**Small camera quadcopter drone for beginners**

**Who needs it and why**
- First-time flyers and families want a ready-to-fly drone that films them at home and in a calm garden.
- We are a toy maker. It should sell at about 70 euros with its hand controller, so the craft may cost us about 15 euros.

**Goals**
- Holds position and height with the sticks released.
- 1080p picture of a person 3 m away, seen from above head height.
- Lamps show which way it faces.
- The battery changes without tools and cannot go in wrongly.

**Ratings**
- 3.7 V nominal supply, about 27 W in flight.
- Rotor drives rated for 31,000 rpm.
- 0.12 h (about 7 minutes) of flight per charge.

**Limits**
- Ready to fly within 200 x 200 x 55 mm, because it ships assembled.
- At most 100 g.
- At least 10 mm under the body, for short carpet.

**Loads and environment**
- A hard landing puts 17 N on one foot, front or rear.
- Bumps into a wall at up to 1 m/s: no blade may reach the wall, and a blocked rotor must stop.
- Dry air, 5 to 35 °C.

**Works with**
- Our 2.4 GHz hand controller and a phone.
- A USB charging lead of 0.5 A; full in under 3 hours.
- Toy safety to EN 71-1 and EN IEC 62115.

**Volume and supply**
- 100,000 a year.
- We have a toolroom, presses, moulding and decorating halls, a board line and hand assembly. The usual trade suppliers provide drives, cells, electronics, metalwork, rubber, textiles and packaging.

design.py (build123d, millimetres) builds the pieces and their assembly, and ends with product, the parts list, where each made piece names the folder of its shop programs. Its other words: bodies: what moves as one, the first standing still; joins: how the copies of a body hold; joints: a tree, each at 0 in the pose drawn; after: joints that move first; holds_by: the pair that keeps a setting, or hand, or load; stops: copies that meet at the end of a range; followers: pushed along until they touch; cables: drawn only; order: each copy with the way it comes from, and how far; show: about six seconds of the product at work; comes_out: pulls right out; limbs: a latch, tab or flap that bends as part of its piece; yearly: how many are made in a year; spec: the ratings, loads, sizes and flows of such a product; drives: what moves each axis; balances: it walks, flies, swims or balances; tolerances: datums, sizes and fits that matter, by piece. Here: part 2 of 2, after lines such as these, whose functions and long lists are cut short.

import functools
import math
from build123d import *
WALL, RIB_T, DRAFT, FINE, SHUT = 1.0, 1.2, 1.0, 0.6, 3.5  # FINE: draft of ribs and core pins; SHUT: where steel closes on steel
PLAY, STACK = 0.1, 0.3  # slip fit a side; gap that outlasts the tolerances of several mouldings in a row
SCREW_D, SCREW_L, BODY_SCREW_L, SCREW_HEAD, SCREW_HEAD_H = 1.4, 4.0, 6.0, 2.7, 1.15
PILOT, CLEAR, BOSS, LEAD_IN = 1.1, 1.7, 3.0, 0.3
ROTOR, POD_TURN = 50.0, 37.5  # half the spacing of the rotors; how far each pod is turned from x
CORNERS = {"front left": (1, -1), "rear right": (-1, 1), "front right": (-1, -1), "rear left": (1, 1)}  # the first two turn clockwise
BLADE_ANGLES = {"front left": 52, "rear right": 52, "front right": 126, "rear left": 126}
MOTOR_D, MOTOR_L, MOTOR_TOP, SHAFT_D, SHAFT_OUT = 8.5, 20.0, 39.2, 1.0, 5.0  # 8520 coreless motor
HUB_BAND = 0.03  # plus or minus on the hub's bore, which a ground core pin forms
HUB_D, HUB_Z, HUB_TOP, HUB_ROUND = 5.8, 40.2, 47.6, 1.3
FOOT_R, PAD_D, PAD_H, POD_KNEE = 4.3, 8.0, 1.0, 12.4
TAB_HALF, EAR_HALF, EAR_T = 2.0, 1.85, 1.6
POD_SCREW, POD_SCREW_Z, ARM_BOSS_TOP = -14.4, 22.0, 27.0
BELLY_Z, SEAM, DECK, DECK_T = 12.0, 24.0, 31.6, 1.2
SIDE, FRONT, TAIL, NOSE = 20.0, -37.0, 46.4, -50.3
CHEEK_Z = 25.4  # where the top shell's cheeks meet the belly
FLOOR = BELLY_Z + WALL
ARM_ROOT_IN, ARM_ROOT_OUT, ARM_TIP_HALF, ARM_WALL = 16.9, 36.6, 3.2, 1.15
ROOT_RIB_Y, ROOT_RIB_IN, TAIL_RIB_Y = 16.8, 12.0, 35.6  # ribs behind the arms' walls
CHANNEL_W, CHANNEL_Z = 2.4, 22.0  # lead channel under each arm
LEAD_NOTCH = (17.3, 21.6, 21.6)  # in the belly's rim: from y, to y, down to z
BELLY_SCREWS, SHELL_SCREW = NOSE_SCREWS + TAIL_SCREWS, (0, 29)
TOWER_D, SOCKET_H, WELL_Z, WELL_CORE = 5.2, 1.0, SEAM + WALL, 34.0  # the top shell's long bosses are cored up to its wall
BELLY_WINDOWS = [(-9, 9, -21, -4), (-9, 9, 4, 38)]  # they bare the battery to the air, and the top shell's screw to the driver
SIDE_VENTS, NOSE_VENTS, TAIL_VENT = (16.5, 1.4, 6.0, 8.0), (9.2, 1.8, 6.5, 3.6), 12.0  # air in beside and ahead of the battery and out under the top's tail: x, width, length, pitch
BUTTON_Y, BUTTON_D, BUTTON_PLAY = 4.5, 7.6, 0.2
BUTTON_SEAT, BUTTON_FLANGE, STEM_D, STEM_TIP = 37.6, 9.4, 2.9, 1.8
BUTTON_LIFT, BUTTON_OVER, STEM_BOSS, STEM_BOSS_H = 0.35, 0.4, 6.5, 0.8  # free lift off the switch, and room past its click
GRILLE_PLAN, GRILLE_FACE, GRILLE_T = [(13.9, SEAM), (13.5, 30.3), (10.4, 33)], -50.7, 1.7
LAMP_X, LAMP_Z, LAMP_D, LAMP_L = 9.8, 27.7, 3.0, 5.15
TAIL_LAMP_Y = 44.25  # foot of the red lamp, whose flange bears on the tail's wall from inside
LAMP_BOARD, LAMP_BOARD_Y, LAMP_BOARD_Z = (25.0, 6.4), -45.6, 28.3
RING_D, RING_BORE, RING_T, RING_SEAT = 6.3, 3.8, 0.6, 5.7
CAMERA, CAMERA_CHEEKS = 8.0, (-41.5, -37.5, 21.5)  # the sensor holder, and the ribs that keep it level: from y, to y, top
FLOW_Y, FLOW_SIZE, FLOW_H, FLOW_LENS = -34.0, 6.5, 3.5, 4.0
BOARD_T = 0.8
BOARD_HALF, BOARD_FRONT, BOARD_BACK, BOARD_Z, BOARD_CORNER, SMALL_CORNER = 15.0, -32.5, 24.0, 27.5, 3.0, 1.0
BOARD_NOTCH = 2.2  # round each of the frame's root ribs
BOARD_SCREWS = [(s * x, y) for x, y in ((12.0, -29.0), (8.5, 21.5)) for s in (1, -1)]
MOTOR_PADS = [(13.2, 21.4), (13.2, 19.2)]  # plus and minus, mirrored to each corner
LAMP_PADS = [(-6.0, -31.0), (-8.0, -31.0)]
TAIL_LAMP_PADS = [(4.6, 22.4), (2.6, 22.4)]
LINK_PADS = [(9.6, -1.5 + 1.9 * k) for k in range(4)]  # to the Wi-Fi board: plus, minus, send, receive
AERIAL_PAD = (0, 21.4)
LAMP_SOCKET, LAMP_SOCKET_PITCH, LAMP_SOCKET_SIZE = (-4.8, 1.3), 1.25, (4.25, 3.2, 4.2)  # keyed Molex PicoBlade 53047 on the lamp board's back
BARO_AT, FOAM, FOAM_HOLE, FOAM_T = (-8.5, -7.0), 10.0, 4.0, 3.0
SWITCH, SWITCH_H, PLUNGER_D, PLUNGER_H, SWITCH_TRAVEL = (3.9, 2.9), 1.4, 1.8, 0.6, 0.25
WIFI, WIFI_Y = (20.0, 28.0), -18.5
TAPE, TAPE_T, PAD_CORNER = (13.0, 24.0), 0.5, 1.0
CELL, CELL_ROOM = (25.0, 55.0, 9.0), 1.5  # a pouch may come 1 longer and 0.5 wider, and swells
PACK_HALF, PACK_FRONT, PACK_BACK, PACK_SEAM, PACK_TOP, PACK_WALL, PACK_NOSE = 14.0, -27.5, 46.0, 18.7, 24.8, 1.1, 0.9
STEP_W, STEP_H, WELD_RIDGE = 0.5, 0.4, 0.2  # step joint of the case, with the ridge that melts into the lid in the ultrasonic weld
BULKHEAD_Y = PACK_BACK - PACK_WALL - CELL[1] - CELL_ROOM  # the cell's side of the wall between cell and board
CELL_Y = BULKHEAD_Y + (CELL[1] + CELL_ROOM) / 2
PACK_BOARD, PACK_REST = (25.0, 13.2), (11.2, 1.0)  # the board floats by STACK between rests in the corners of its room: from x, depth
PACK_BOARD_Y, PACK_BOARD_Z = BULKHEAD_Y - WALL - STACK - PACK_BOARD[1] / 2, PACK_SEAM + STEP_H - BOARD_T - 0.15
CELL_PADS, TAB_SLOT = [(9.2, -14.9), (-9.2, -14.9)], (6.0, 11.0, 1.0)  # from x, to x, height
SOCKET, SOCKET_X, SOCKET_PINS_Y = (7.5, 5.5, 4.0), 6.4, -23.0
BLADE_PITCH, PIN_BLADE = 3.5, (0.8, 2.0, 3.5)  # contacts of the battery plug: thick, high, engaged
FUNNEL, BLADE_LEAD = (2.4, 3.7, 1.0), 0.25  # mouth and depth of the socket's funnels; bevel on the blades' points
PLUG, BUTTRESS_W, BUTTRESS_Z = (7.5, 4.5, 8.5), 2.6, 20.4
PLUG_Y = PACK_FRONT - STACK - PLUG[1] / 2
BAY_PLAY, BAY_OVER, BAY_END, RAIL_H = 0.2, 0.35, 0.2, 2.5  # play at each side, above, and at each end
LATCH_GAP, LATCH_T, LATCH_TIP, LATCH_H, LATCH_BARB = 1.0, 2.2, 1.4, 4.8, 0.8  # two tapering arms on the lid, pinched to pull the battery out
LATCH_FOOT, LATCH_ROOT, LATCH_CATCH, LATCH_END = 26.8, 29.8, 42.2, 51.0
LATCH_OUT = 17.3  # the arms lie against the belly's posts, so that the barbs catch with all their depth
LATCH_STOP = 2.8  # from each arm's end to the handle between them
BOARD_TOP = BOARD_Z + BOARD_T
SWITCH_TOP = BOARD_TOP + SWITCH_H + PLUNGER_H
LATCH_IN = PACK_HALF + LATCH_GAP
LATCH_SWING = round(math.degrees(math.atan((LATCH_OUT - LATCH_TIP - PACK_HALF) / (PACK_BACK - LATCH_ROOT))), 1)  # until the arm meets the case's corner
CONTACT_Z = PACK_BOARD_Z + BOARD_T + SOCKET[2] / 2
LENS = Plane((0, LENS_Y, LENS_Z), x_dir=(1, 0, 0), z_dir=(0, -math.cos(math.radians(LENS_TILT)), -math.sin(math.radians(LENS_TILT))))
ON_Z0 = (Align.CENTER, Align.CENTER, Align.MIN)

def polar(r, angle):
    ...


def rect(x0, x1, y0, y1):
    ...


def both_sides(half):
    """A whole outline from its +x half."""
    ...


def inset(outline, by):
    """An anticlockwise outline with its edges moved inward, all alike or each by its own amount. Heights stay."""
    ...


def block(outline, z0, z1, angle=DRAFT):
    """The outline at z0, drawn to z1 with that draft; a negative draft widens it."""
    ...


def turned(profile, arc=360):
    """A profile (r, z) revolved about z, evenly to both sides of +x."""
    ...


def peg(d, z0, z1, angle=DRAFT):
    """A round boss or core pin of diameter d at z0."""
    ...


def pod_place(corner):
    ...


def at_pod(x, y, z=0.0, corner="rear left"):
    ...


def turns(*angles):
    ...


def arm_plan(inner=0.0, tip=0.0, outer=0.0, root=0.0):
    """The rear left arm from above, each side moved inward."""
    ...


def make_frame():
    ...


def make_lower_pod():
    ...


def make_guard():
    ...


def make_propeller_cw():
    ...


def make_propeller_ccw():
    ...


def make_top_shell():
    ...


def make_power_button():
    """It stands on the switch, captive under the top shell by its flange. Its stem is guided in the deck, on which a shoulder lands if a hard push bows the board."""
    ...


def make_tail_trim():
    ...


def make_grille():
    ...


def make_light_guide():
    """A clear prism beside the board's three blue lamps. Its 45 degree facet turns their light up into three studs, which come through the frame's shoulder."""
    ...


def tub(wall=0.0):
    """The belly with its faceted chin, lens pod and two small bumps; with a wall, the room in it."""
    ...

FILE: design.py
def belly_notches():
    """All above the seam but the cheeks, the battery's way in at the tail, and the ways of the motor leads."""
    bay = block(rect(-PACK_HALF - BAY_PLAY, PACK_HALF + BAY_PLAY, PACK_BACK - 2, TAIL + 3), FLOOR, SEAM + 1, -SHUT)
    y0, y1, z = LEAD_NOTCH
    rim = block(both_sides([(GRILLE_PLAN[0][0] + PLAY, -70), (GRILLE_PLAN[0][0] + PLAY, FRONT - 0.2), (50, FRONT - 0.2), (50, 70)]), SEAM, CHEEK_Z + 2, -SHUT)
    return [rim, bay, *(block(rect(*sorted((sx * (SIDE - 2), sx * (SIDE + 2))), *sorted((sy * y0, sy * y1))), z, SEAM + 1, -SHUT) for sx, sy in CORNERS.values())]


def latch_way():
    """The upper part of the battery's way in, which is as wide as its latch arms. The battery goes in one way up only."""
    return block(rect(-LATCH_OUT, LATCH_OUT, LATCH_CATCH - 1, TAIL + 3), PACK_SEAM - 0.4, SEAM + 1, -2.5)


def counterbores():
    return [Pos(x, y) * peg(SCREW_HEAD + 0.3, SEAM - SOCKET_H - WALL, BELLY_Z - 1, -FINE) for x, y in BELLY_SCREWS]


def make_belly_shell():
    bay, stop, flow, camera = PACK_HALF + BAY_PLAY, PACK_FRONT - BAY_END, FLOW_SIZE / 2 + PLAY, CAMERA / 2 + 1.5 * PLAY
    with BuildPart() as fittings:
        for x, y in BELLY_SCREWS:
            with Locations((x, y)):
                add(peg(TOWER_D - 0.4, SEAM, BELLY_Z, -FINE))
            add(block(rect(*sorted((x, math.copysign(SIDE, x))), y - 1.9, y + 1.9), SEAM, BELLY_Z, -FINE))
        for s in (1, -1):  # battery rails, the posts that its barbs catch on, and the cheeks of both cameras
            add(block(rect(*sorted((s * bay, s * (bay + 0.9))), PACK_FRONT + 1, TAIL), FLOOR + RAIL_H, BELLY_Z, 0))
            add(block(rect(*sorted((s * LATCH_OUT, s * SIDE)), LATCH_CATCH + BAY_END + 0.05, TAIL), SEAM, BELLY_Z, -FINE))
            add(block(rect(*sorted((s * camera, s * (camera + WALL))), *CAMERA_CHEEKS[:2]), CAMERA_CHEEKS[2], BELLY_Z, -FINE))
            add(block(rect(*sorted((s * flow, s * (flow + 0.9))), FLOW_Y - 2, FLOW_Y + 2), FLOOR + 2, BELLY_Z, 0))
        add(block(rect(-10, 10, stop - WALL, stop), FLOOR + RAIL_H, BELLY_Z, 0))  # the battery's stop
        add(tub(WALL / 2), mode=Mode.INTERSECT)
    with BuildPart() as belly:
        add(tub())
        add([tub(WALL), *belly_notches()], mode=Mode.SUBTRACT)
        add(fittings.part)
        add([latch_way(), *counterbores()], mode=Mode.SUBTRACT)
        with Locations(*BELLY_SCREWS):
            add([peg(BOSS + 2 * PLAY, SEAM - SOCKET_H, SEAM, -8), peg(CLEAR, BELLY_Z, SEAM, 0)], mode=Mode.SUBTRACT)
        with BuildSketch(Plane.XY.offset(BELLY_Z)):
            x, width, length, pitch = SIDE_VENTS
            with GridLocations(2 * x, pitch, 2, 5):
                SlotOverall(length, width, rotation=90)
            x, width, length, pitch = NOSE_VENTS
            with Locations((x, FLOW_Y + 1), (-x, FLOW_Y + 1)), GridLocations(pitch, 0, 2, 1):
                SlotOverall(length, width, rotation=90)
            for x0, x1, y0, y1 in BELLY_WINDOWS:
                with Locations(((x0 + x1) / 2, (y0 + y1) / 2)):
                    RectangleRounded(x1 - x0, y1 - y0, 2)
            with Locations((0, FLOW_Y)):
                Circle(FLOW_LENS / 2 + PLAY)
        extrude(amount=WALL, mode=Mode.SUBTRACT)
        with BuildSketch(LENS):
            Circle(RING_SEAT / 2)
        extrude(amount=WALL + 0.2, both=True, mode=Mode.SUBTRACT)
    return belly.part


def make_lens_ring():
    """z = 0 is the face that bears on the chin."""
    bore, seat, r = RING_BORE / 2, (RING_SEAT - PLAY) / 2, RING_D / 2
    with BuildPart() as ring:
        add(turned([(bore, -WALL), (seat - 0.3, -WALL), (seat, 0.3 - WALL), (seat, 0), (r, 0), (r, RING_T - 0.25), (r - 0.25, RING_T), (bore + 0.2, RING_T), (bore, RING_T - 0.2)]))
    return ring.part


# ================================================================ battery
def pack_plan(inside=0.0):
    """The case from above, or a line that far inside it."""
    return inset(both_sides([(PACK_HALF - PACK_NOSE, PACK_FRONT), (PACK_HALF, PACK_FRONT + PACK_NOSE), (PACK_HALF, PACK_BACK)]), inside)


def pack_half(z):
    """A half of the battery's case, from the weld seam to its floor or roof at z, with its share of the bulkhead and of the board's rests."""
    way, (rest_x, rest) = math.copysign(1, z - PACK_SEAM), PACK_REST
    half, front, back, inner = PACK_HALF - PACK_WALL + 0.3, PACK_FRONT + PACK_WALL, BULKHEAD_Y - WALL, z - way * WALL
    with BuildPart() as case:
        add(block(pack_plan(), PACK_SEAM, z))
        chamfer(edges().group_by(Axis.Z)[-1 if way > 0 else 0], 0.35)
        add(block(pack_plan(PACK_WALL), PACK_SEAM, inner), mode=Mode.SUBTRACT)
        add(block(rect(-half, half, back, BULKHEAD_Y), PACK_SEAM + STEP_H, inner, -FINE))
        for s in (1, -1):
            for y0, y1 in ((front - 0.1, front + rest), (back - rest, back + 0.1)):
                add(block(rect(*sorted((s * rest_x, s * half)), y0, y1), PACK_SEAM + STEP_H if way > 0 else PACK_BOARD_Z, inner, -FINE))
    return case.part


def pack_ring(outside, inside, z0, z1, angle):
    """A wall round the case between two insets, which thins by that angle on both sides."""
    return block(pack_plan(outside), z0, z1, angle) - block(pack_plan(inside), z0, z1, -angle)


def socket_port(z0, z1):
    half = SOCKET[0] / 2 + 2 * STACK
    return block(rect(SOCKET_X - half, SOCKET_X + half, PACK_FRONT - 1, PACK_FRONT + PACK_WALL + 0.2), z0, z1, -SHUT)


def tray_port():
    """The gap in the weld's step under the socket."""
    return socket_port(PACK_SEAM, PACK_TOP)


def lid_port():
    return socket_port(CONTACT_Z + SOCKET[2] / 2 + STACK, PACK_SEAM)


def make_battery_tray():
    step, outside = PACK_SEAM + STEP_H, PACK_WALL - STEP_W
    with BuildPart() as tray:
        add(pack_half(FLOOR))
        add([pack_ring(outside, PACK_WALL, PACK_SEAM, step, 0), pack_ring(outside, PACK_WALL, step, step + WELD_RIDGE, 45)])
        add(tray_port(), mode=Mode.SUBTRACT)
    return tray.part


def make_battery_lid():
    case, top, step, root = PACK_HALF - 0.5, PACK_SEAM + LATCH_H, PACK_SEAM + STEP_H, LATCH_IN + LATCH_T
    barb, tip = LATCH_OUT + LATCH_BARB, LATCH_OUT - LATCH_TIP
    latch_arm = block([(case, LATCH_FOOT), (root - 1, LATCH_FOOT), (root, LATCH_FOOT + 1.2), (root, LATCH_ROOT), (LATCH_OUT - 0.1, LATCH_CATCH - 3.3), (barb, LATCH_CATCH - 0.5), (barb, LATCH_CATCH),
                       (LATCH_OUT, LATCH_CATCH), (LATCH_OUT, TAIL + 0.6), (LATCH_OUT + 0.6, TAIL + 1.2), (LATCH_OUT + 0.6, LATCH_END), (tip, LATCH_END), (tip, PACK_BACK),
                       (LATCH_IN, LATCH_ROOT), (LATCH_IN - 0.3, LATCH_ROOT - 0.4), (PACK_HALF + 0.3, LATCH_ROOT - 0.4), (case, LATCH_ROOT + 0.6)], PACK_SEAM, top, FINE)
    with BuildPart() as handle:  # it stops both arms when they are pinched
        stop = tip - LATCH_STOP
        add(block(rect(-stop, stop, PACK_BACK - 0.5, LATCH_END), PACK_SEAM, top))
        add(block(rect(WALL - stop, stop - WALL, PACK_BACK - 1, LATCH_END - WALL), PACK_SEAM, top, -FINE), mode=Mode.SUBTRACT)
    with BuildPart() as lid:
        add([pack_half(PACK_TOP), latch_arm, latch_arm.mirror(Plane.YZ), handle.part])
        add([block(pack_plan(PACK_WALL - STEP_W - 0.05), PACK_SEAM, step, 0), lid_port()], mode=Mode.SUBTRACT)
        for s in (1, -1):
            add(block(rect(*sorted((s * TAB_SLOT[0], s * TAB_SLOT[1])), BULKHEAD_Y - WALL - 0.2, BULKHEAD_Y + 0.2), step, step + TAB_SLOT[2], 0), mode=Mode.SUBTRACT)
    return lid.part


# ================================================================ boards and foam
def bare_board(size, holes=()):
    with BuildPart() as board:
        with BuildSketch():
            RectangleRounded(*size, SMALL_CORNER)
            for at in holes:
                with Locations(at):
                    Circle(CLEAR / 2, mode=Mode.SUBTRACT)
        extrude(amount=BOARD_T)
    return board.part


def make_flight_board():
    with BuildPart() as board:
        with BuildSketch():
            with Locations((0, (BOARD_FRONT + BOARD_BACK) / 2)):
                RectangleRounded(2 * BOARD_HALF, BOARD_BACK - BOARD_FRONT, BOARD_CORNER)
            with GridLocations(2 * BOARD_HALF, 2 * ROOT_RIB_Y, 2, 2):
                RectangleRounded(2 * (BOARD_HALF - ROOT_RIB_IN + 2 * STACK), BOARD_NOTCH, 0.6, mode=Mode.SUBTRACT)
            with Locations(*BOARD_SCREWS):
                Circle(CLEAR / 2, mode=Mode.SUBTRACT)
        extrude(amount=BOARD_T)
    return board.part


def make_lamp_board():
    return bare_board(LAMP_BOARD, [(0, 0)])


def make_pack_board():
    return bare_board(PACK_BOARD)


def make_barometer_foam():
    with BuildPart() as foam:
        with BuildSketch():
            RectangleRounded(FOAM, FOAM, PAD_CORNER)
            Circle(FOAM_HOLE / 2, mode=Mode.SUBTRACT)
        extrude(amount=FOAM_T)
    return foam.part


def make_tape_pad():
    with BuildPart() as pad:
        with BuildSketch():
            RectangleRounded(*TAPE, PAD_CORNER)
        extrude(amount=TAPE_T)
    return pad.part


# ================================================================ bought parts
def make_motor_stator():
    """Drawn can, hollow magnet on a bearing tube with two sintered sleeves, and the end cap with the brushes. z = 0 is the front face."""
    r, bore = MOTOR_D / 2, SHAFT_D / 2 + 0.02
    with BuildPart() as stator:
        add(turned([(bore, 0.6), (1.5, 0.6), (1.5, 0), (r - 0.2, 0), (r, -0.2), (r, 0.8 - MOTOR_L), (r - 0.2, 0.8 - MOTOR_L), (r - 0.2, -MOTOR_L), (0, -MOTOR_L),
                    (0, -18.7), (r - 0.35, -18.7), (r - 0.35, -0.5), (1.5, -0.5), (1.5, -1.5), (3.1, -1.5), (3.1, -14.5), (bore, -14.5), (bore, -12.5),
                    (0.8, -12.5), (0.8, -1.5), (bore, -1.5)]))
    return stator.part


def make_motor_rotor():
    """Shaft, commutator and the cup-shaped coil that turns round the magnet."""
    r = SHAFT_D / 2
    with BuildPart() as rotor:
        add(turned([(0, SHAFT_OUT), (r - 0.1, SHAFT_OUT), (r, SHAFT_OUT - 0.1), (r, -14.6), (1.2, -14.6), (1.2, -15), (3.25, -15), (3.25, -1.5), (3.75, -1.5),
                    (3.75, -16), (0.9, -16), (0.9, -18.6), (0, -18.6)]))
    return rotor.part


def make_screw(length=SCREW_L):
    r, head = SCREW_D / 2, SCREW_HEAD / 2
    with BuildPart() as screw:
        add(turned([(0, -length), (0.15, -length), (r, 1.1 - length), (r, 0), (head, 0), (head, 0.65), (0.95, SCREW_HEAD_H), (0, SCREW_HEAD_H)]))
        with BuildSketch(Plane.XY.offset(SCREW_HEAD_H)):
            Rectangle(1.5, 0.35)
            Rectangle(0.35, 1.5)
        extrude(amount=-0.6, mode=Mode.SUBTRACT)
    return screw.part


def make_body_screw():
    return make_screw(BODY_SCREW_L)


def make_foot_pad():
    with BuildPart() as pad:
        add(turned([(0, 0), (PAD_D / 2, 0), (PAD_D / 2 - 0.1, -PAD_H / 2), (PAD_D / 2 - 0.65, -PAD_H), (0, -PAD_H)]))
    return pad.part


def make_amber_lamp():
    """3 mm LED, flange on z = 0."""
    with BuildPart() as lamp:
        Cylinder(LAMP_D / 2, LAMP_L, align=ON_Z0)
        fillet(edges().sort_by(Axis.Z)[-1], LAMP_D / 2 - 0.15)
        Cylinder(1.9, 1, align=ON_Z0)
    return lamp.part


def make_front_camera():
    """Lens barrel and 8 x 8 sensor holder; z = 0 is the shoulder that is glued behind the lens ring."""
    with BuildPart() as camera:
        add(turned([(0, 1.3), (0.9, 1.2), (1.1, 1.4), (RING_BORE / 2 - 0.05, 1.4), (RING_BORE / 2 - 0.05, 0), (3.2, 0), (3.2, -5), (0, -5)]))
        with Locations((0, 0, -8.5)):
            Box(CAMERA, CAMERA, 3.5, align=ON_Z0)
    return camera.part


def make_flow_camera():
    with BuildPart() as camera:
        Box(FLOW_SIZE, FLOW_SIZE, FLOW_H, align=ON_Z0)
        add(turned([(0, -0.5), (0.8, -0.5), (1.2, -0.8), (FLOW_LENS / 2, -0.8), (FLOW_LENS / 2, 0), (0, 0)]))
    return camera.part


def make_wifi_board():
    """Video module with its shield can, two ribbon sockets, a four-pin socket and the aerial's post."""
    with BuildPart() as module:
        Box(*WIFI, BOARD_T, align=ON_Z0)
        for (x, y), size in (((0, 0.5), (15, 15, 1.7)), ((4.5, -12), (8, 3, 1.0)), ((-4.5, -12), (8, 3, 1.0)), ((5, 11.8), (7.5, 4, 2.6)), ((-6.5, 11.5), (2, 2, 1.2))):
            with Locations((x, y, BOARD_T)):
                Box(*size, align=ON_Z0)
    return module.part


def make_cell():
    with BuildPart() as cell:
        Box(*CELL, align=ON_Z0)
        fillet(edges().filter_by(Axis.Y), 1.5)
    return cell.part


def contact_places():
    return [(s * BLADE_PITCH / 2, 0) for s in (1, -1)]


def make_battery_socket():
    """Two-pole blade socket on the pack's board; its mouth faces -y, z = 0 is the board."""
    mouth, slot = Plane.XZ.offset(SOCKET[1] / 2).shift_origin((0, -SOCKET[1] / 2, SOCKET[2] / 2)), (PIN_BLADE[0] + 0.04, PIN_BLADE[1] + 0.9)
    with BuildPart() as way:
        for depth, size in ((0, FUNNEL[:2]), (FUNNEL[2], slot), (PIN_BLADE[2] + 0.8, slot)):
            with BuildSketch(mouth.offset(-depth)):
                Rectangle(*size)
        loft(ruled=True)
    with BuildPart() as socket:
        Box(*SOCKET, align=ON_Z0)
        with Locations(*contact_places()):
            add(way.part, mode=Mode.SUBTRACT)
    return socket.part


def make_battery_plug():
    """Two-pole right-angle blade plug that hangs under the flight board; its blades point to +y, z = 0 is the board. Its legs are not drawn"""
    with BuildPart() as plug:
        Box(*PLUG, align=(Align.CENTER, Align.CENTER, Align.MAX))
        with BuildSketch(Plane.XZ.offset(-PLUG[1] / 2)):
            with Locations((0, CONTACT_Z - BOARD_Z)), Locations(*contact_places()):
                Rectangle(*PIN_BLADE[:2])
        extrude(amount=-2 * STACK - PIN_BLADE[2])
        chamfer(edges().group_by(Axis.Y)[-1], BLADE_LEAD)
    return plug.part


def make_lamp_socket():
    """Socket with the lead's plug in it"""
    with BuildPart() as socket:
        Box(*LAMP_SOCKET_SIZE, align=ON_Z0)
    return socket.part


def make_switch_body():
    with BuildPart() as body:
        Box(*SWITCH, SWITCH_H, align=ON_Z0)
        add(turned([(0, 0.5), (1.2, 0.5), (1.2, 0.8 + SWITCH_TRAVEL), (PLUNGER_D / 2 + 0.04, 0.8 + SWITCH_TRAVEL), (PLUNGER_D / 2 + 0.04, SWITCH_H), (0, SWITCH_H)]), mode=Mode.SUBTRACT)
    return body.part


def make_switch_plunger():
    low = 0.5 + SWITCH_TRAVEL
    with BuildPart() as plunger:
        add(turned([(0, low), (1.15, low), (1.15, low + 0.3), (PLUNGER_D / 2, low + 0.3), (PLUNGER_D / 2, SWITCH_H + PLUNGER_H), (0, SWITCH_H + PLUNGER_H)]))
    return plunger.part


# ================================================================ assembly
CW, CCW = list(CORNERS)[:2], list(CORNERS)[2:]
UPWARD = Rot(180, 0, 0)  # a screw that is driven from below


def rotor_place(corner, z=0.0):
    sx, sy = CORNERS[corner]
    return Location((sx * ROTOR, sy * ROTOR, z), (0, 0, BLADE_ANGLES[corner]))


if __name__ == "__main__":
    stator, rotor, screw, pod, pad, guard = make_motor_stator(), make_motor_rotor(), make_screw(), make_lower_pod(), make_foot_pad(), make_guard()
    cw, ccw, guide, lamp, body_screw = make_propeller_cw(), make_propeller_ccw(), make_light_guide(), make_amber_lamp(), make_body_screw()
    assembly = Compound(children=[
        Location() * make_frame(),  # Frame-1
        Location() * make_belly_shell(),  # Belly shell-1
        Location() * make_top_shell(),  # Top shell-1
        Pos(0, BUTTON_Y) * make_power_button(),  # Power button-1
        Location() * make_tail_trim(),  # Tail trim-1
        Location() * make_grille(),  # Grille-1
        LENS.location * make_lens_ring(),  # Lens ring-1
        *[turn * guide for turn in turns(0, 180)],  # Light guide
        *[pod_place(c) * pod for c in CORNERS],  # Lower pod
        *[pod_place(c) * Pos(0, 0, PAD_H) * pad for c in CORNERS],  # Foot pad
        *[pod_place(c) * guard for c in CORNERS],  # Guard
        *[rotor_place(c) * cw for c in CW],  # Propeller CW
        *[rotor_place(c) * ccw for c in CCW],  # Propeller CCW
        *[pod_place(c) * Pos(0, 0, MOTOR_TOP) * stator for c in CW],  # Motor CW stator
        *[pod_place(c) * Pos(0, 0, MOTOR_TOP) * stator for c in CCW],  # Motor CCW stator
        *[rotor_place(c, MOTOR_TOP) * rotor for c in CW],  # Motor CW rotor
        *[rotor_place(c, MOTOR_TOP) * rotor for c in CCW],  # Motor CCW rotor
        Pos(0, 0, BOARD_Z) * make_flight_board(),  # Flight board-1
        Pos(0, BUTTON_Y, BOARD_TOP) * make_switch_body(),  # Power switch-1
        Pos(0, BUTTON_Y, BOARD_TOP) * make_switch_plunger(),  # Power switch plunger-1
        Pos(*BARO_AT, BOARD_TOP) * make_barometer_foam(),  # Barometer foam-1
        Pos(0, WIFI_Y, DECK) * make_tape_pad(),  # Tape pad-1
        Pos(0, WIFI_Y, DECK + TAPE_T) * make_wifi_board(),  # Wi-Fi board-1
        LENS.offset(-WALL).location * make_front_camera(),  # Front camera-1
        Pos(0, FLOW_Y, FLOOR) * make_flow_camera(),  # Flow camera-1
        Pos(0, LAMP_BOARD_Y + BOARD_T, LAMP_BOARD_Z) * Rot(90, 0, 0) * make_lamp_board(),  # Lamp board-1
        *[Pos(s * LAMP_X, LAMP_BOARD_Y, LAMP_Z) * Rot(90, 0, 0) * lamp for s in (1, -1)],  # Amber lamp
        Pos(0, TAIL_LAMP_Y, LAMP_Z) * Rot(-90, 0, 0) * lamp,  # Red lamp-1
        Pos(LAMP_SOCKET[0], LAMP_BOARD_Y + BOARD_T, LAMP_BOARD_Z + LAMP_SOCKET[1]) * Rot(-90, 0, 0) * make_lamp_socket(),  # Lamp socket-1
        Pos(SOCKET_X, PLUG_Y, BOARD_Z) * make_battery_plug(),  # Battery plug-1
        Location() * make_battery_tray(),  # Battery tray-1
        Location() * make_battery_lid(),  # Battery lid-1
        Pos(0, CELL_Y, FLOOR + WALL) * make_cell(),  # Battery cell-1
        Pos(0, PACK_BOARD_Y, PACK_BOARD_Z) * make_pack_board(),  # Pack board-1
        Pos(SOCKET_X, PACK_FRONT + STACK + SOCKET[1] / 2, PACK_BOARD_Z + BOARD_T) * make_battery_socket(),  # Battery socket-1
        *[Pos(x, y, BOARD_Z) * UPWARD * screw for x, y in BOARD_SCREWS],  # Screw
        Pos(0, LAMP_BOARD_Y + BOARD_T, LAMP_BOARD_Z) * Rot(-90, 0, 0) * screw,  # Screw
        *[pod_place(c) * Pos(POD_SCREW, 0, POD_SCREW_Z - EAR_T) * UPWARD * body_screw for c in CORNERS],  # Body screw
        *[Pos(x, y, SEAM - SOCKET_H - WALL) * UPWARD * body_screw for x, y in BELLY_SCREWS],  # Body screw
        *[Pos(*SHELL_SCREW, DECK - DECK_T) * UPWARD * body_screw],  # Body screw
    ])


# ================================================================ cables
def cable(d, finish, *way, body="frame"):
    return {"d": d, "finish": finish, "through": [[body, [round(v, 2) for v in point], [round(v, 3) for v in heading]] for point, heading in way]}


def motor_lead(corner, k):
    """From the motor's end cap up the pod's duct, past the screw boss, along the arm's channel and through the belly's rim to the board."""
    sx, sy = CORNERS[corner]
    side, z, (pad_x, pad_y) = (-1.2, 0.2)[k], SEAM - 1.55 + 0.85 * k, MOTOR_PADS[k]
    root, tip = map(Vector, arm_plan(ARM_WALL + CHANNEL_W / 2, 7)[:2])
    inward, along = Vector(*polar(-1, POD_TURN)), (root - tip).normalized()
    way = [(at_pod(-0.8, side, MOTOR_TOP - MOTOR_L), (0, 0, -1)), (at_pod(-4.2, side, 15.7), inward), (at_pod(-7.6, side * 0.6 - 0.6, 19.1), (0, 0, 1)),
           (at_pod(-11, -1.5, z), inward), (at_pod(POD_SCREW, -1.95, z), inward), ((tip.X, tip.Y, z), along), ((root.X, root.Y, z), along),
           ((SIDE - 4, (root.Y + pad_y) / 2, PACK_TOP + 0.1), (-1, 0.2 - 0.25 * k, 0.6)), ((pad_x, pad_y, BOARD_Z), (-0.25, 0.1 - 0.1 * k, 1))]
    colour = (("red", "blue"), ("white", "black"))[corner in CCW][k]
    return cable(0.7, f"{colour} rubber", *([(sx * x, sy * y, h) for x, y, h in pair] for pair in way))


def lamp_lead(k):
    """From its plug in a loop through the nose, so that it can be plugged with the top shell lifted, and under the front wall to the board."""
    x, z, pad = LAMP_SOCKET[0] + (0.5 - k) * LAMP_SOCKET_PITCH, LAMP_BOARD_Z + LAMP_SOCKET[1], LAMP_PADS[k]
    return cable(0.6, ("red rubber", "black rubber")[k], ((x, LAMP_BOARD_Y + BOARD_T + LAMP_SOCKET_SIZE[2], z), (0, 1, 0)), ((x - 2.6, FRONT - 1.1 - 0.2 * k, z - 0.9 * k), (-1, 0, -0.2)),
                 ((x - 8.5, FRONT - 3.5, SEAM + 1), (-0.2, -0.4, -1)), ((x - 6, FRONT - 3, SEAM - 5.5 + 0.8 * k), (1, 0.8, -0.1)),
                 ((pad[0] - 0.8, FRONT + 2.5, SEAM - 3), (0.3, 1, 0.9)), ((*pad, BOARD_Z), ABOVE))


def tail_lead(k):
    """From the red lamp forward above the battery, through the gap in the rib and up to the board."""
    x, z, pad = (3.5, 2.6)[k], PACK_TOP + 1.3, TAIL_LAMP_PADS[k]
    return cable(0.6, ("red rubber", "black rubber")[k], ((1.2 - 2.4 * k, TAIL_LAMP_Y, LAMP_Z), (0, -1, 0)), ((x, TAIL_RIB_Y, z), (0, -1, 0)),
                 ((x, BOARD_BACK + 3.5, z), (0, -1, 0)), ((*pad, BOARD_Z), (0, -0.5, 1)))


def link_lead(k):
    x, y, z = 7.2 - 1.25 * k, WIFI_Y + WIFI[1] / 2 - 0.2, DECK + TAPE_T + BOARD_T + 1.3
    return cable(0.6, ("red", "black", "yellow", "white")[k] + " rubber", ((x, y, z), (0, 1, 0)), ((*LINK_PADS[k], BOARD_TOP), (0, 0, -1)))


def cell_tab(k):
    (x, y), z = CELL_PADS[k], PACK_SEAM + STEP_H + TAB_SLOT[2] / 2
    return cable(0.3, "nickel", ((0.85 * x, CELL_Y - CELL[1] / 2, z), (0, -1, 0)), ((0.9 * x, BULKHEAD_Y - WALL, z), (0.02 * x, -1, 0)), ((x, y, PACK_BOARD_Z + BOARD_T), (0, -1, -1)), body="battery")


RIBBON_Y, RIBBON_Z = WIFI_Y - WIFI[1] / 2 + 0.5, DECK + TAPE_T + BOARD_T + 0.5
ROTOR_BODIES = {c: [f"Propeller {hand}-{k + 1}", f"Motor {hand} rotor-{k + 1}"] for hand, corners in (("CW", CW), ("CCW", CCW)) for k, c in enumerate(corners)}
STATORS = {c: copies[1].replace("rotor", "stator") for c, copies in ROTOR_BODIES.items()}
LATCHES = {"left latch": 1, "right latch": -1}
BELOW, ABOVE = [0, 0, -1], [0, 0, 1]


def copies(name, first, last):
    return [f"{name}-{k}" for k in range(first, last + 1)]


def moulded(name, material, finish):
    return {name: {"folder": name.lower().replace(" ", "_"), "material": material, "finish": finish}}


def motor(hand):
    name = f"coreless brushed DC motor 8520 {hand}, 8.5 x 20, 3.7 V, 31000 rpm and 3 A at 2 mN m"
    return {f"Motor {hand} stator": {"bought": name, "finish": "nickel", "material": "steel", "grams": 4.0},
            f"Motor {hand} rotor": {"bought": name, "finish": "steel", "material": "steel", "grams": 0.9}}


BLACK, WHITE = "#2f2d2d plastic", "#f4f4f4 plastic"
SWITCH_NAME = "tactile push switch SMD 3.9 x 2.9 x 2, 1.6 N, with its dome spring"

product = {
    "name": "Mini camera quadcopter drone (toy)",
    "yearly": 100000,
    "balances": True,
    "pieces": {
        **moulded("Frame", "PC", BLACK),  # a high-heat grade (Vicat B 160 C), as its ribs grip the hot motor cans; the lower pods too
        **moulded("Belly shell", "ABS", BLACK), **moulded("Lower pod", "PC", BLACK),
        **moulded("Top shell", "ABS", WHITE), **moulded("Power button", "ABS", WHITE),
        **moulded("Tail trim", "ABS", "#dcdcde plastic"), **moulded("Lens ring", "ABS", "chrome"),
        **moulded("Grille", "PC", "#d8d4d0 plastic"), **moulded("Light guide", "PC", "#5fb4ff plastic"),
        **moulded("Guard", "PP", BLACK), **moulded("Propeller CW", "PP", BLACK), **moulded("Propeller CCW", "PP", BLACK),
        **moulded("Battery tray", "ABS", BLACK), **moulded("Battery lid", "ABS", BLACK),
        "Flight board": {"folder": "flight_board", "material": "FR4", "finish": "green"},
        "Lamp board": {"folder": "lamp_board", "material": "FR4", "finish": "green"},
        "Pack board": {"folder": "pack_board", "material": "FR4", "finish": "green"},
        "Barometer foam": {"folder": "barometer_foam", "material": "foam", "finish": "dark grey foam"},
        "Tape pad": {"folder": "tape_pad", "material": "foam", "finish": "white foam"},
        **motor("CW"), **motor("CCW"),
        "Battery cell": {"bought": "lithium-polymer pouch cell 902555, 3.7 V 1.0 Ah 25C", "finish": "aluminium", "material": "lithium polymer", "grams": 19},
        "Battery socket": {"bought": "two-pole blade battery socket, 3.5 mm pitch, 20 A and 30 A in bursts", "finish": "black plastic", "material": "PA6", "grams": 0.4},
        "Battery plug": {"bought": "two-pole right-angle blade battery plug for a board, 3.5 mm pitch, 20 A and 30 A in bursts", "finish": "black plastic", "material": "PA6", "grams": 0.6},
        "Wi-Fi board": {"bought": "Wi-Fi video module 2.4 GHz with optical-flow processor, 3.7 V 1 W", "finish": "#1c4f8a plastic", "material": "FR4", "grams": 2.4},
        "Front camera": {"bought": "1080p camera module 8 x 8 with lens and ribbon", "finish": "#0c0c10 plastic", "material": "PC", "grams": 0.6},
        "Flow camera": {"bought": "optical-flow camera module 6.5 x 6.5 with lens and ribbon", "finish": "black plastic", "material": "PC", "grams": 0.3},
        "Amber lamp": {"bought": "amber LED lamp 3 mm, 2 V 20 mA, leads trimmed", "finish": "#ffa516 plastic", "material": "acrylic", "grams": 0.1},
        "Red lamp": {"bought": "red LED lamp 3 mm, 2 V 20 mA, leads trimmed", "finish": "#e0201a plastic", "material": "acrylic", "grams": 0.1},
        "Lamp socket": {"bought": "two-pin keyed socket and plug, Molex PicoBlade 1.25 mm, 1 A", "finish": "white plastic", "material": "PA6", "grams": 0.05},
        "Power switch": {"bought": SWITCH_NAME, "finish": "steel", "material": "PA6", "grams": 0.04},
        "Power switch plunger": {"bought": SWITCH_NAME, "finish": "black plastic", "material": "PA6", "grams": 0.01},
        "Foot pad": {"bought": "FOOT 8x1", "finish": "black rubber"},
        "Screw": {"bought": "TAPPING 1.4x4", "finish": "blackened steel"},
        "Body screw": {"bought": "TAPPING 1.4x6", "finish": "blackened steel"},
    },
    "tolerances": {f"Propeller {hand}": {"features": [{"at": [0, 0, (HUB_Z + MOTOR_TOP + SHAFT_OUT) / 2], "size": [-HUB_BAND, HUB_BAND]}]} for hand in ("CW", "CCW")},
    "bodies": {"frame": ["Frame-1"], **{f"{c} rotor": parts for c, parts in ROTOR_BODIES.items()},
               "button": ["Power button-1"], "plunger": ["Power switch plunger-1"],
               "battery": ["Battery tray-1", "Battery lid-1", "Battery cell-1", "Pack board-1", "Battery socket-1"]},
    "joins": [
        *([STATORS[c], "Frame-1", "press"] for c in CORNERS), *([*ROTOR_BODIES[c], "press"] for c in CORNERS),
        *([f"Guard-{k}", f"Lower pod-{k}", "snap"] for k in range(1, 5)), *([f"Foot pad-{k}", f"Lower pod-{k}", "glue"] for k in range(1, 5)),
        *([guide, "Frame-1", "glue"] for guide in copies("Light guide", 1, 2)), ["Tail trim-1", "Frame-1", "glue"], ["Red lamp-1", "Frame-1", "glue"],
        ["Lens ring-1", "Belly shell-1", "glue"], ["Front camera-1", "Lens ring-1", "glue"], ["Flow camera-1", "Belly shell-1", "glue"],
        ["Tape pad-1", "Frame-1", "glue"], ["Wi-Fi board-1", "Tape pad-1", "glue"], ["Barometer foam-1", "Flight board-1", "glue"],
        ["Power switch-1", "Flight board-1", "solder"], *([lamp, "Lamp board-1", "solder"] for lamp in copies("Amber lamp", 1, 2)),
        ["Lamp socket-1", "Lamp board-1", "solder"], ["Battery plug-1", "Flight board-1", "solder"], ["Battery socket-1", "Pack board-1", "solder"],
        ["Battery cell-1", "Battery tray-1", "glue"], ["Battery lid-1", "Battery tray-1", "weld"],
    ],
    "joints": [
        *({"name": f"{c} rotor", "type": "hinge", "on": "frame", "moves": f"{c} rotor", "at": [sx * ROTOR, sy * ROTOR, MOTOR_TOP], "axis": [0, 0, 1]}
          for c, (sx, sy) in CORNERS.items()),
        {"name": "button", "type": "slide", "on": "frame", "moves": "button", "at": [0, BUTTON_Y, BUTTON_SEAT], "axis": BELOW, "range": [-BUTTON_LIFT, SWITCH_TRAVEL],
         "holds_by": ["Power switch plunger-1", "Power button-1"]},
        {"name": "switch", "type": "slide", "on": "frame", "moves": "plunger", "at": [0, BUTTON_Y, SWITCH_TOP], "axis": BELOW, "range": [0, SWITCH_TRAVEL]},
        {"name": "battery", "type": "slide", "on": "frame", "moves": "battery", "at": [0, PACK_BACK, PACK_SEAM], "axis": [0, 1, 0],
         "range": [0, TAIL - PACK_FRONT + 2], "comes_out": True, "after": {name: LATCH_SWING for name in LATCHES}, "holds_by": ["Belly shell-1", "left latch"]},
    ],
    "limbs": [
        {"name": name, "of": "Battery lid-1", "at": [s * (LATCH_IN + LATCH_T / 2), LATCH_ROOT + 0.1, PACK_SEAM + LATCH_H / 2], "axis": [0, 0, s], "range": [0, LATCH_SWING],
         "box": [[min(s * (LATCH_IN - 0.5), s * SIDE), LATCH_ROOT + 0.1, PACK_SEAM - 1], [max(s * (LATCH_IN - 0.5), s * SIDE), LATCH_END + 1, PACK_TOP]]} for name, s in LATCHES.items()
    ],
    "stops": [{"joint": "button", "at": -BUTTON_LIFT, "between": ["Power button-1", "Top shell-1"]}],
    "followers": [{"joint": "switch", "between": ["Power switch plunger-1", "Power button-1"], "toward": -1}],
    "drives": [{"joint": f"{c} rotor", "by": [STATORS[c], ROTOR_BODIES[c][1]], "rated": 0.002, "peak": 0.005, "speed": 31000 * 6} for c in CORNERS],

    # Supply: the cell (3.7 V; 9 A in each pulse of a hover at 100 g, 15 A at full thrust, 24 A for an instant from rest) feeds the flight board's battery rail through its tabs,
    #   the pack board's 25 A fuse and protection switches (they trip at about 50 A, and at 26 A when hot and at the ends of all tolerances), and the blade socket and plug.
    # The pack is charged out of the drone through the same socket and protection, by the bought USB charging lead that comes with it
    #   (4.2 V, 0.5 A, a little over two hours; its lamp goes out when the cell is full)
    # Battery rail 3.7 V: four motors (2.3 A each in a hover at 100 g, 3.7 A at full thrust; one 25 V power MOSFET for 3 V gates, a shunt and a flyback diode each; two leads along each arm),
    #   the amber lamps (23 mA; two leads and a keyed plug), the red tail lamp (12 mA; two leads) and the six blue lamps on the board.
    #   The controller reads the shunts, holds each motor under 4.5 A, and stops all four when one draws the current of a stall.
    # Switched rail, from a latching MOSFET that the power button works: the converter and the regulator. A long press drops it, and gate pull-downs then keep motors and lamps off.
    # 4 V rail, from the step-up converter: the Wi-Fi board (0.3 A; four leads with the serial link; its own wire aerial), from which both cameras are fed by ribbons.
    # Logic rail 3.0 V, 60 mA, which holds with the battery rail down to 3.06 V (full throttle on a cell at 3.5 V, where the controller lands):
    #   controller, gates, inertial sensor, barometer and radio with its wire aerial.
    # The last two cables are the aerials, whose far ends are free.
    "cables": [
        *(motor_lead(c, k) for c in CORNERS for k in (0, 1)), *map(lamp_lead, (0, 1)), *map(tail_lead, (0, 1)), *map(link_lead, range(4)),
        *map(cell_tab, (0, 1)),
        cable(0.3, "#c8862a plastic", (LENS.from_local_coords((-1, 2, -9.5)), -LENS.z_dir), ((-1.2, FRONT - 1.2, DECK - 2), ABOVE),
              ((-2.2, FRONT + 0.8, DECK + 1.2), (-0.5, 1, 0.3)), ((-4.5, RIBBON_Y, RIBBON_Z), (0, 1, 0))),
        cable(0.3, "#c8862a plastic", ((2, FLOW_Y, FLOOR + FLOW_H), ABOVE), ((7, FRONT + 1, BUTTRESS_Z - 1.4), (1, -0.6, 0.3)), ((9.5, FRONT - 1.4, SEAM + 1), ABOVE),
              ((7.5, FRONT + 0.8, DECK + 1.2), (-0.4, 1, 0.3)), ((4.5, RIBBON_Y, RIBBON_Z), (0, 1, 0))),
        cable(0.6, "white rubber", ((*AERIAL_PAD, BOARD_TOP), (0, 0.3, 1)), ((-3.5, 23.2, DECK + 1.6), (-1, 0, 0.2)), ((-6.5, 18, DECK + 1.2), (0, -1, -0.1)), ((-8, -2, DECK + 0.4), (0, -1, 0))),
        cable(0.8, "black rubber", ((-7.5, WIFI_Y + 11.5, RIBBON_Z + 0.3), (-1, -0.2, 0)), ((-16.5, -16, DECK + 0.5), (0, -1, 0)), ((-13, -33.5, DECK + 0.5), (0.3, -1, 0))),
    ],
    # Motor, lamp and link leads are soldered to the flight board before the belly goes on; ribbons and lamp lead are plugged at the open nose before the top does.
    "order": [
        {"put": ["Frame-1"]},
        {"put": copies("Light guide", 1, 2), "from": BELOW, "travel": 15},
        {"put": ["Red lamp-1"], "from": BELOW, "travel": 15},
        *({"put": [STATORS[c], ROTOR_BODIES[c][1]], "from": BELOW, "travel": 30} for c in CORNERS),
        {"group": "flight board", "steps": [{"put": ["Flight board-1"]}, {"put": ["Power switch-1", "Power switch plunger-1"], "from": ABOVE, "travel": 10},
                                            {"put": ["Battery plug-1"], "from": BELOW, "travel": 10}, {"put": ["Barometer foam-1"], "from": ABOVE, "travel": 10}]},
        {"put": ["@flight board"], "from": BELOW, "travel": 20},
        {"put": copies("Screw", 1, 4), "from": BELOW, "travel": 20},
        {"put": copies("Lower pod", 1, 4), "from": BELOW, "travel": 25},
        {"put": copies("Body screw", 1, 4), "from": BELOW, "travel": 25},
        {"put": copies("Foot pad", 1, 4), "from": BELOW, "travel": 10},
        {"put": ["Tail trim-1"], "from": ABOVE, "travel": 15},
        {"put": ["Tape pad-1"], "from": ABOVE, "travel": 15},
        {"put": ["Wi-Fi board-1"], "from": ABOVE, "travel": 15},
        {"group": "belly", "steps": [{"put": ["Belly shell-1"]}, {"put": ["Lens ring-1"], "from": list(LENS.z_dir), "travel": 10},
                                     {"put": ["Front camera-1"], "from": list(-LENS.z_dir), "travel": 25},
                                     {"put": ["Flow camera-1"], "from": ABOVE, "travel": 20}]},
        {"put": ["@belly"], "from": BELOW, "travel": 30},
        {"put": copies("Body screw", 7, 8), "from": BELOW, "travel": 20},
        {"group": "lamps", "steps": [{"put": ["Lamp board-1"]}, {"put": copies("Amber lamp", 1, 2), "from": [0, -1, 0], "travel": 10},
                                     {"put": ["Lamp socket-1"], "from": [0, 1, 0], "travel": 10}]},
        {"group": "nose", "steps": [{"put": ["Grille-1"]}, {"put": ["@lamps"], "from": [0, 1, 0], "travel": 12}, {"put": ["Screw-5"], "from": [0, 1, 0], "travel": 10}]},
        {"group": "top", "steps": [{"put": ["Top shell-1"]}, {"put": ["@nose"], "from": BELOW, "travel": 15}]},
        {"put": ["Power button-1"], "from": ABOVE, "travel": 15},
        {"put": ["@top"], "from": ABOVE, "travel": 25},
        {"put": [*copies("Body screw", 5, 6), "Body screw-9"], "from": BELOW, "travel": 25},
        {"put": [parts[0] for parts in ROTOR_BODIES.values()], "from": ABOVE, "travel": 12},
        {"put": copies("Guard", 1, 4), "from": BELOW, "travel": 50},
        {"group": "pack board", "steps": [{"put": ["Pack board-1"]}, {"put": ["Battery socket-1"], "from": ABOVE, "travel": 10}]},
        {"group": "pack", "steps": [{"put": ["Battery tray-1"]}, {"put": ["Battery cell-1"], "from": ABOVE, "travel": 15},
                                    {"put": ["@pack board"], "from": ABOVE, "travel": 15}, {"put": ["Battery lid-1"], "from": ABOVE, "travel": 15}]},
        {"put": ["@pack"], "from": [0, 1, 0], "travel": 80},
    ],
    "show": [{"move": {"button": SWITCH_TRAVEL}, "seconds": 0.4}, {"move": {"button": 0}, "light": True, "seconds": 0.4},
             {"move": {f"{c} rotor": -360 if c in CW else 360 for c in CORNERS}, "seconds": 1.2},
             {"move": {f"{c} rotor": -3600 if c in CW else 3600 for c in CORNERS}, "seconds": 4, "steady": True}],
    # With the craft at 100 g, a motor hovers under its propeller at 18000 rpm, 1.5 mN m and 25 g of thrust; at full throttle it gives 36 g on a full cell and 31 g at 3.7 V.
    "spec": {"grams": 105, "volts": 3.7, "watts": 27, "run_hours": 0.12, "rpm": 31000, "use": "toy",
             "loads": [{"on": f"Lower pod-{k}", "newtons": 17, "way": ABOVE, "at": at_pod(0, 0, PAD_H, c)} for k, c in enumerate(CW, 1)]},  # a hard landing on one foot, front or rear
}
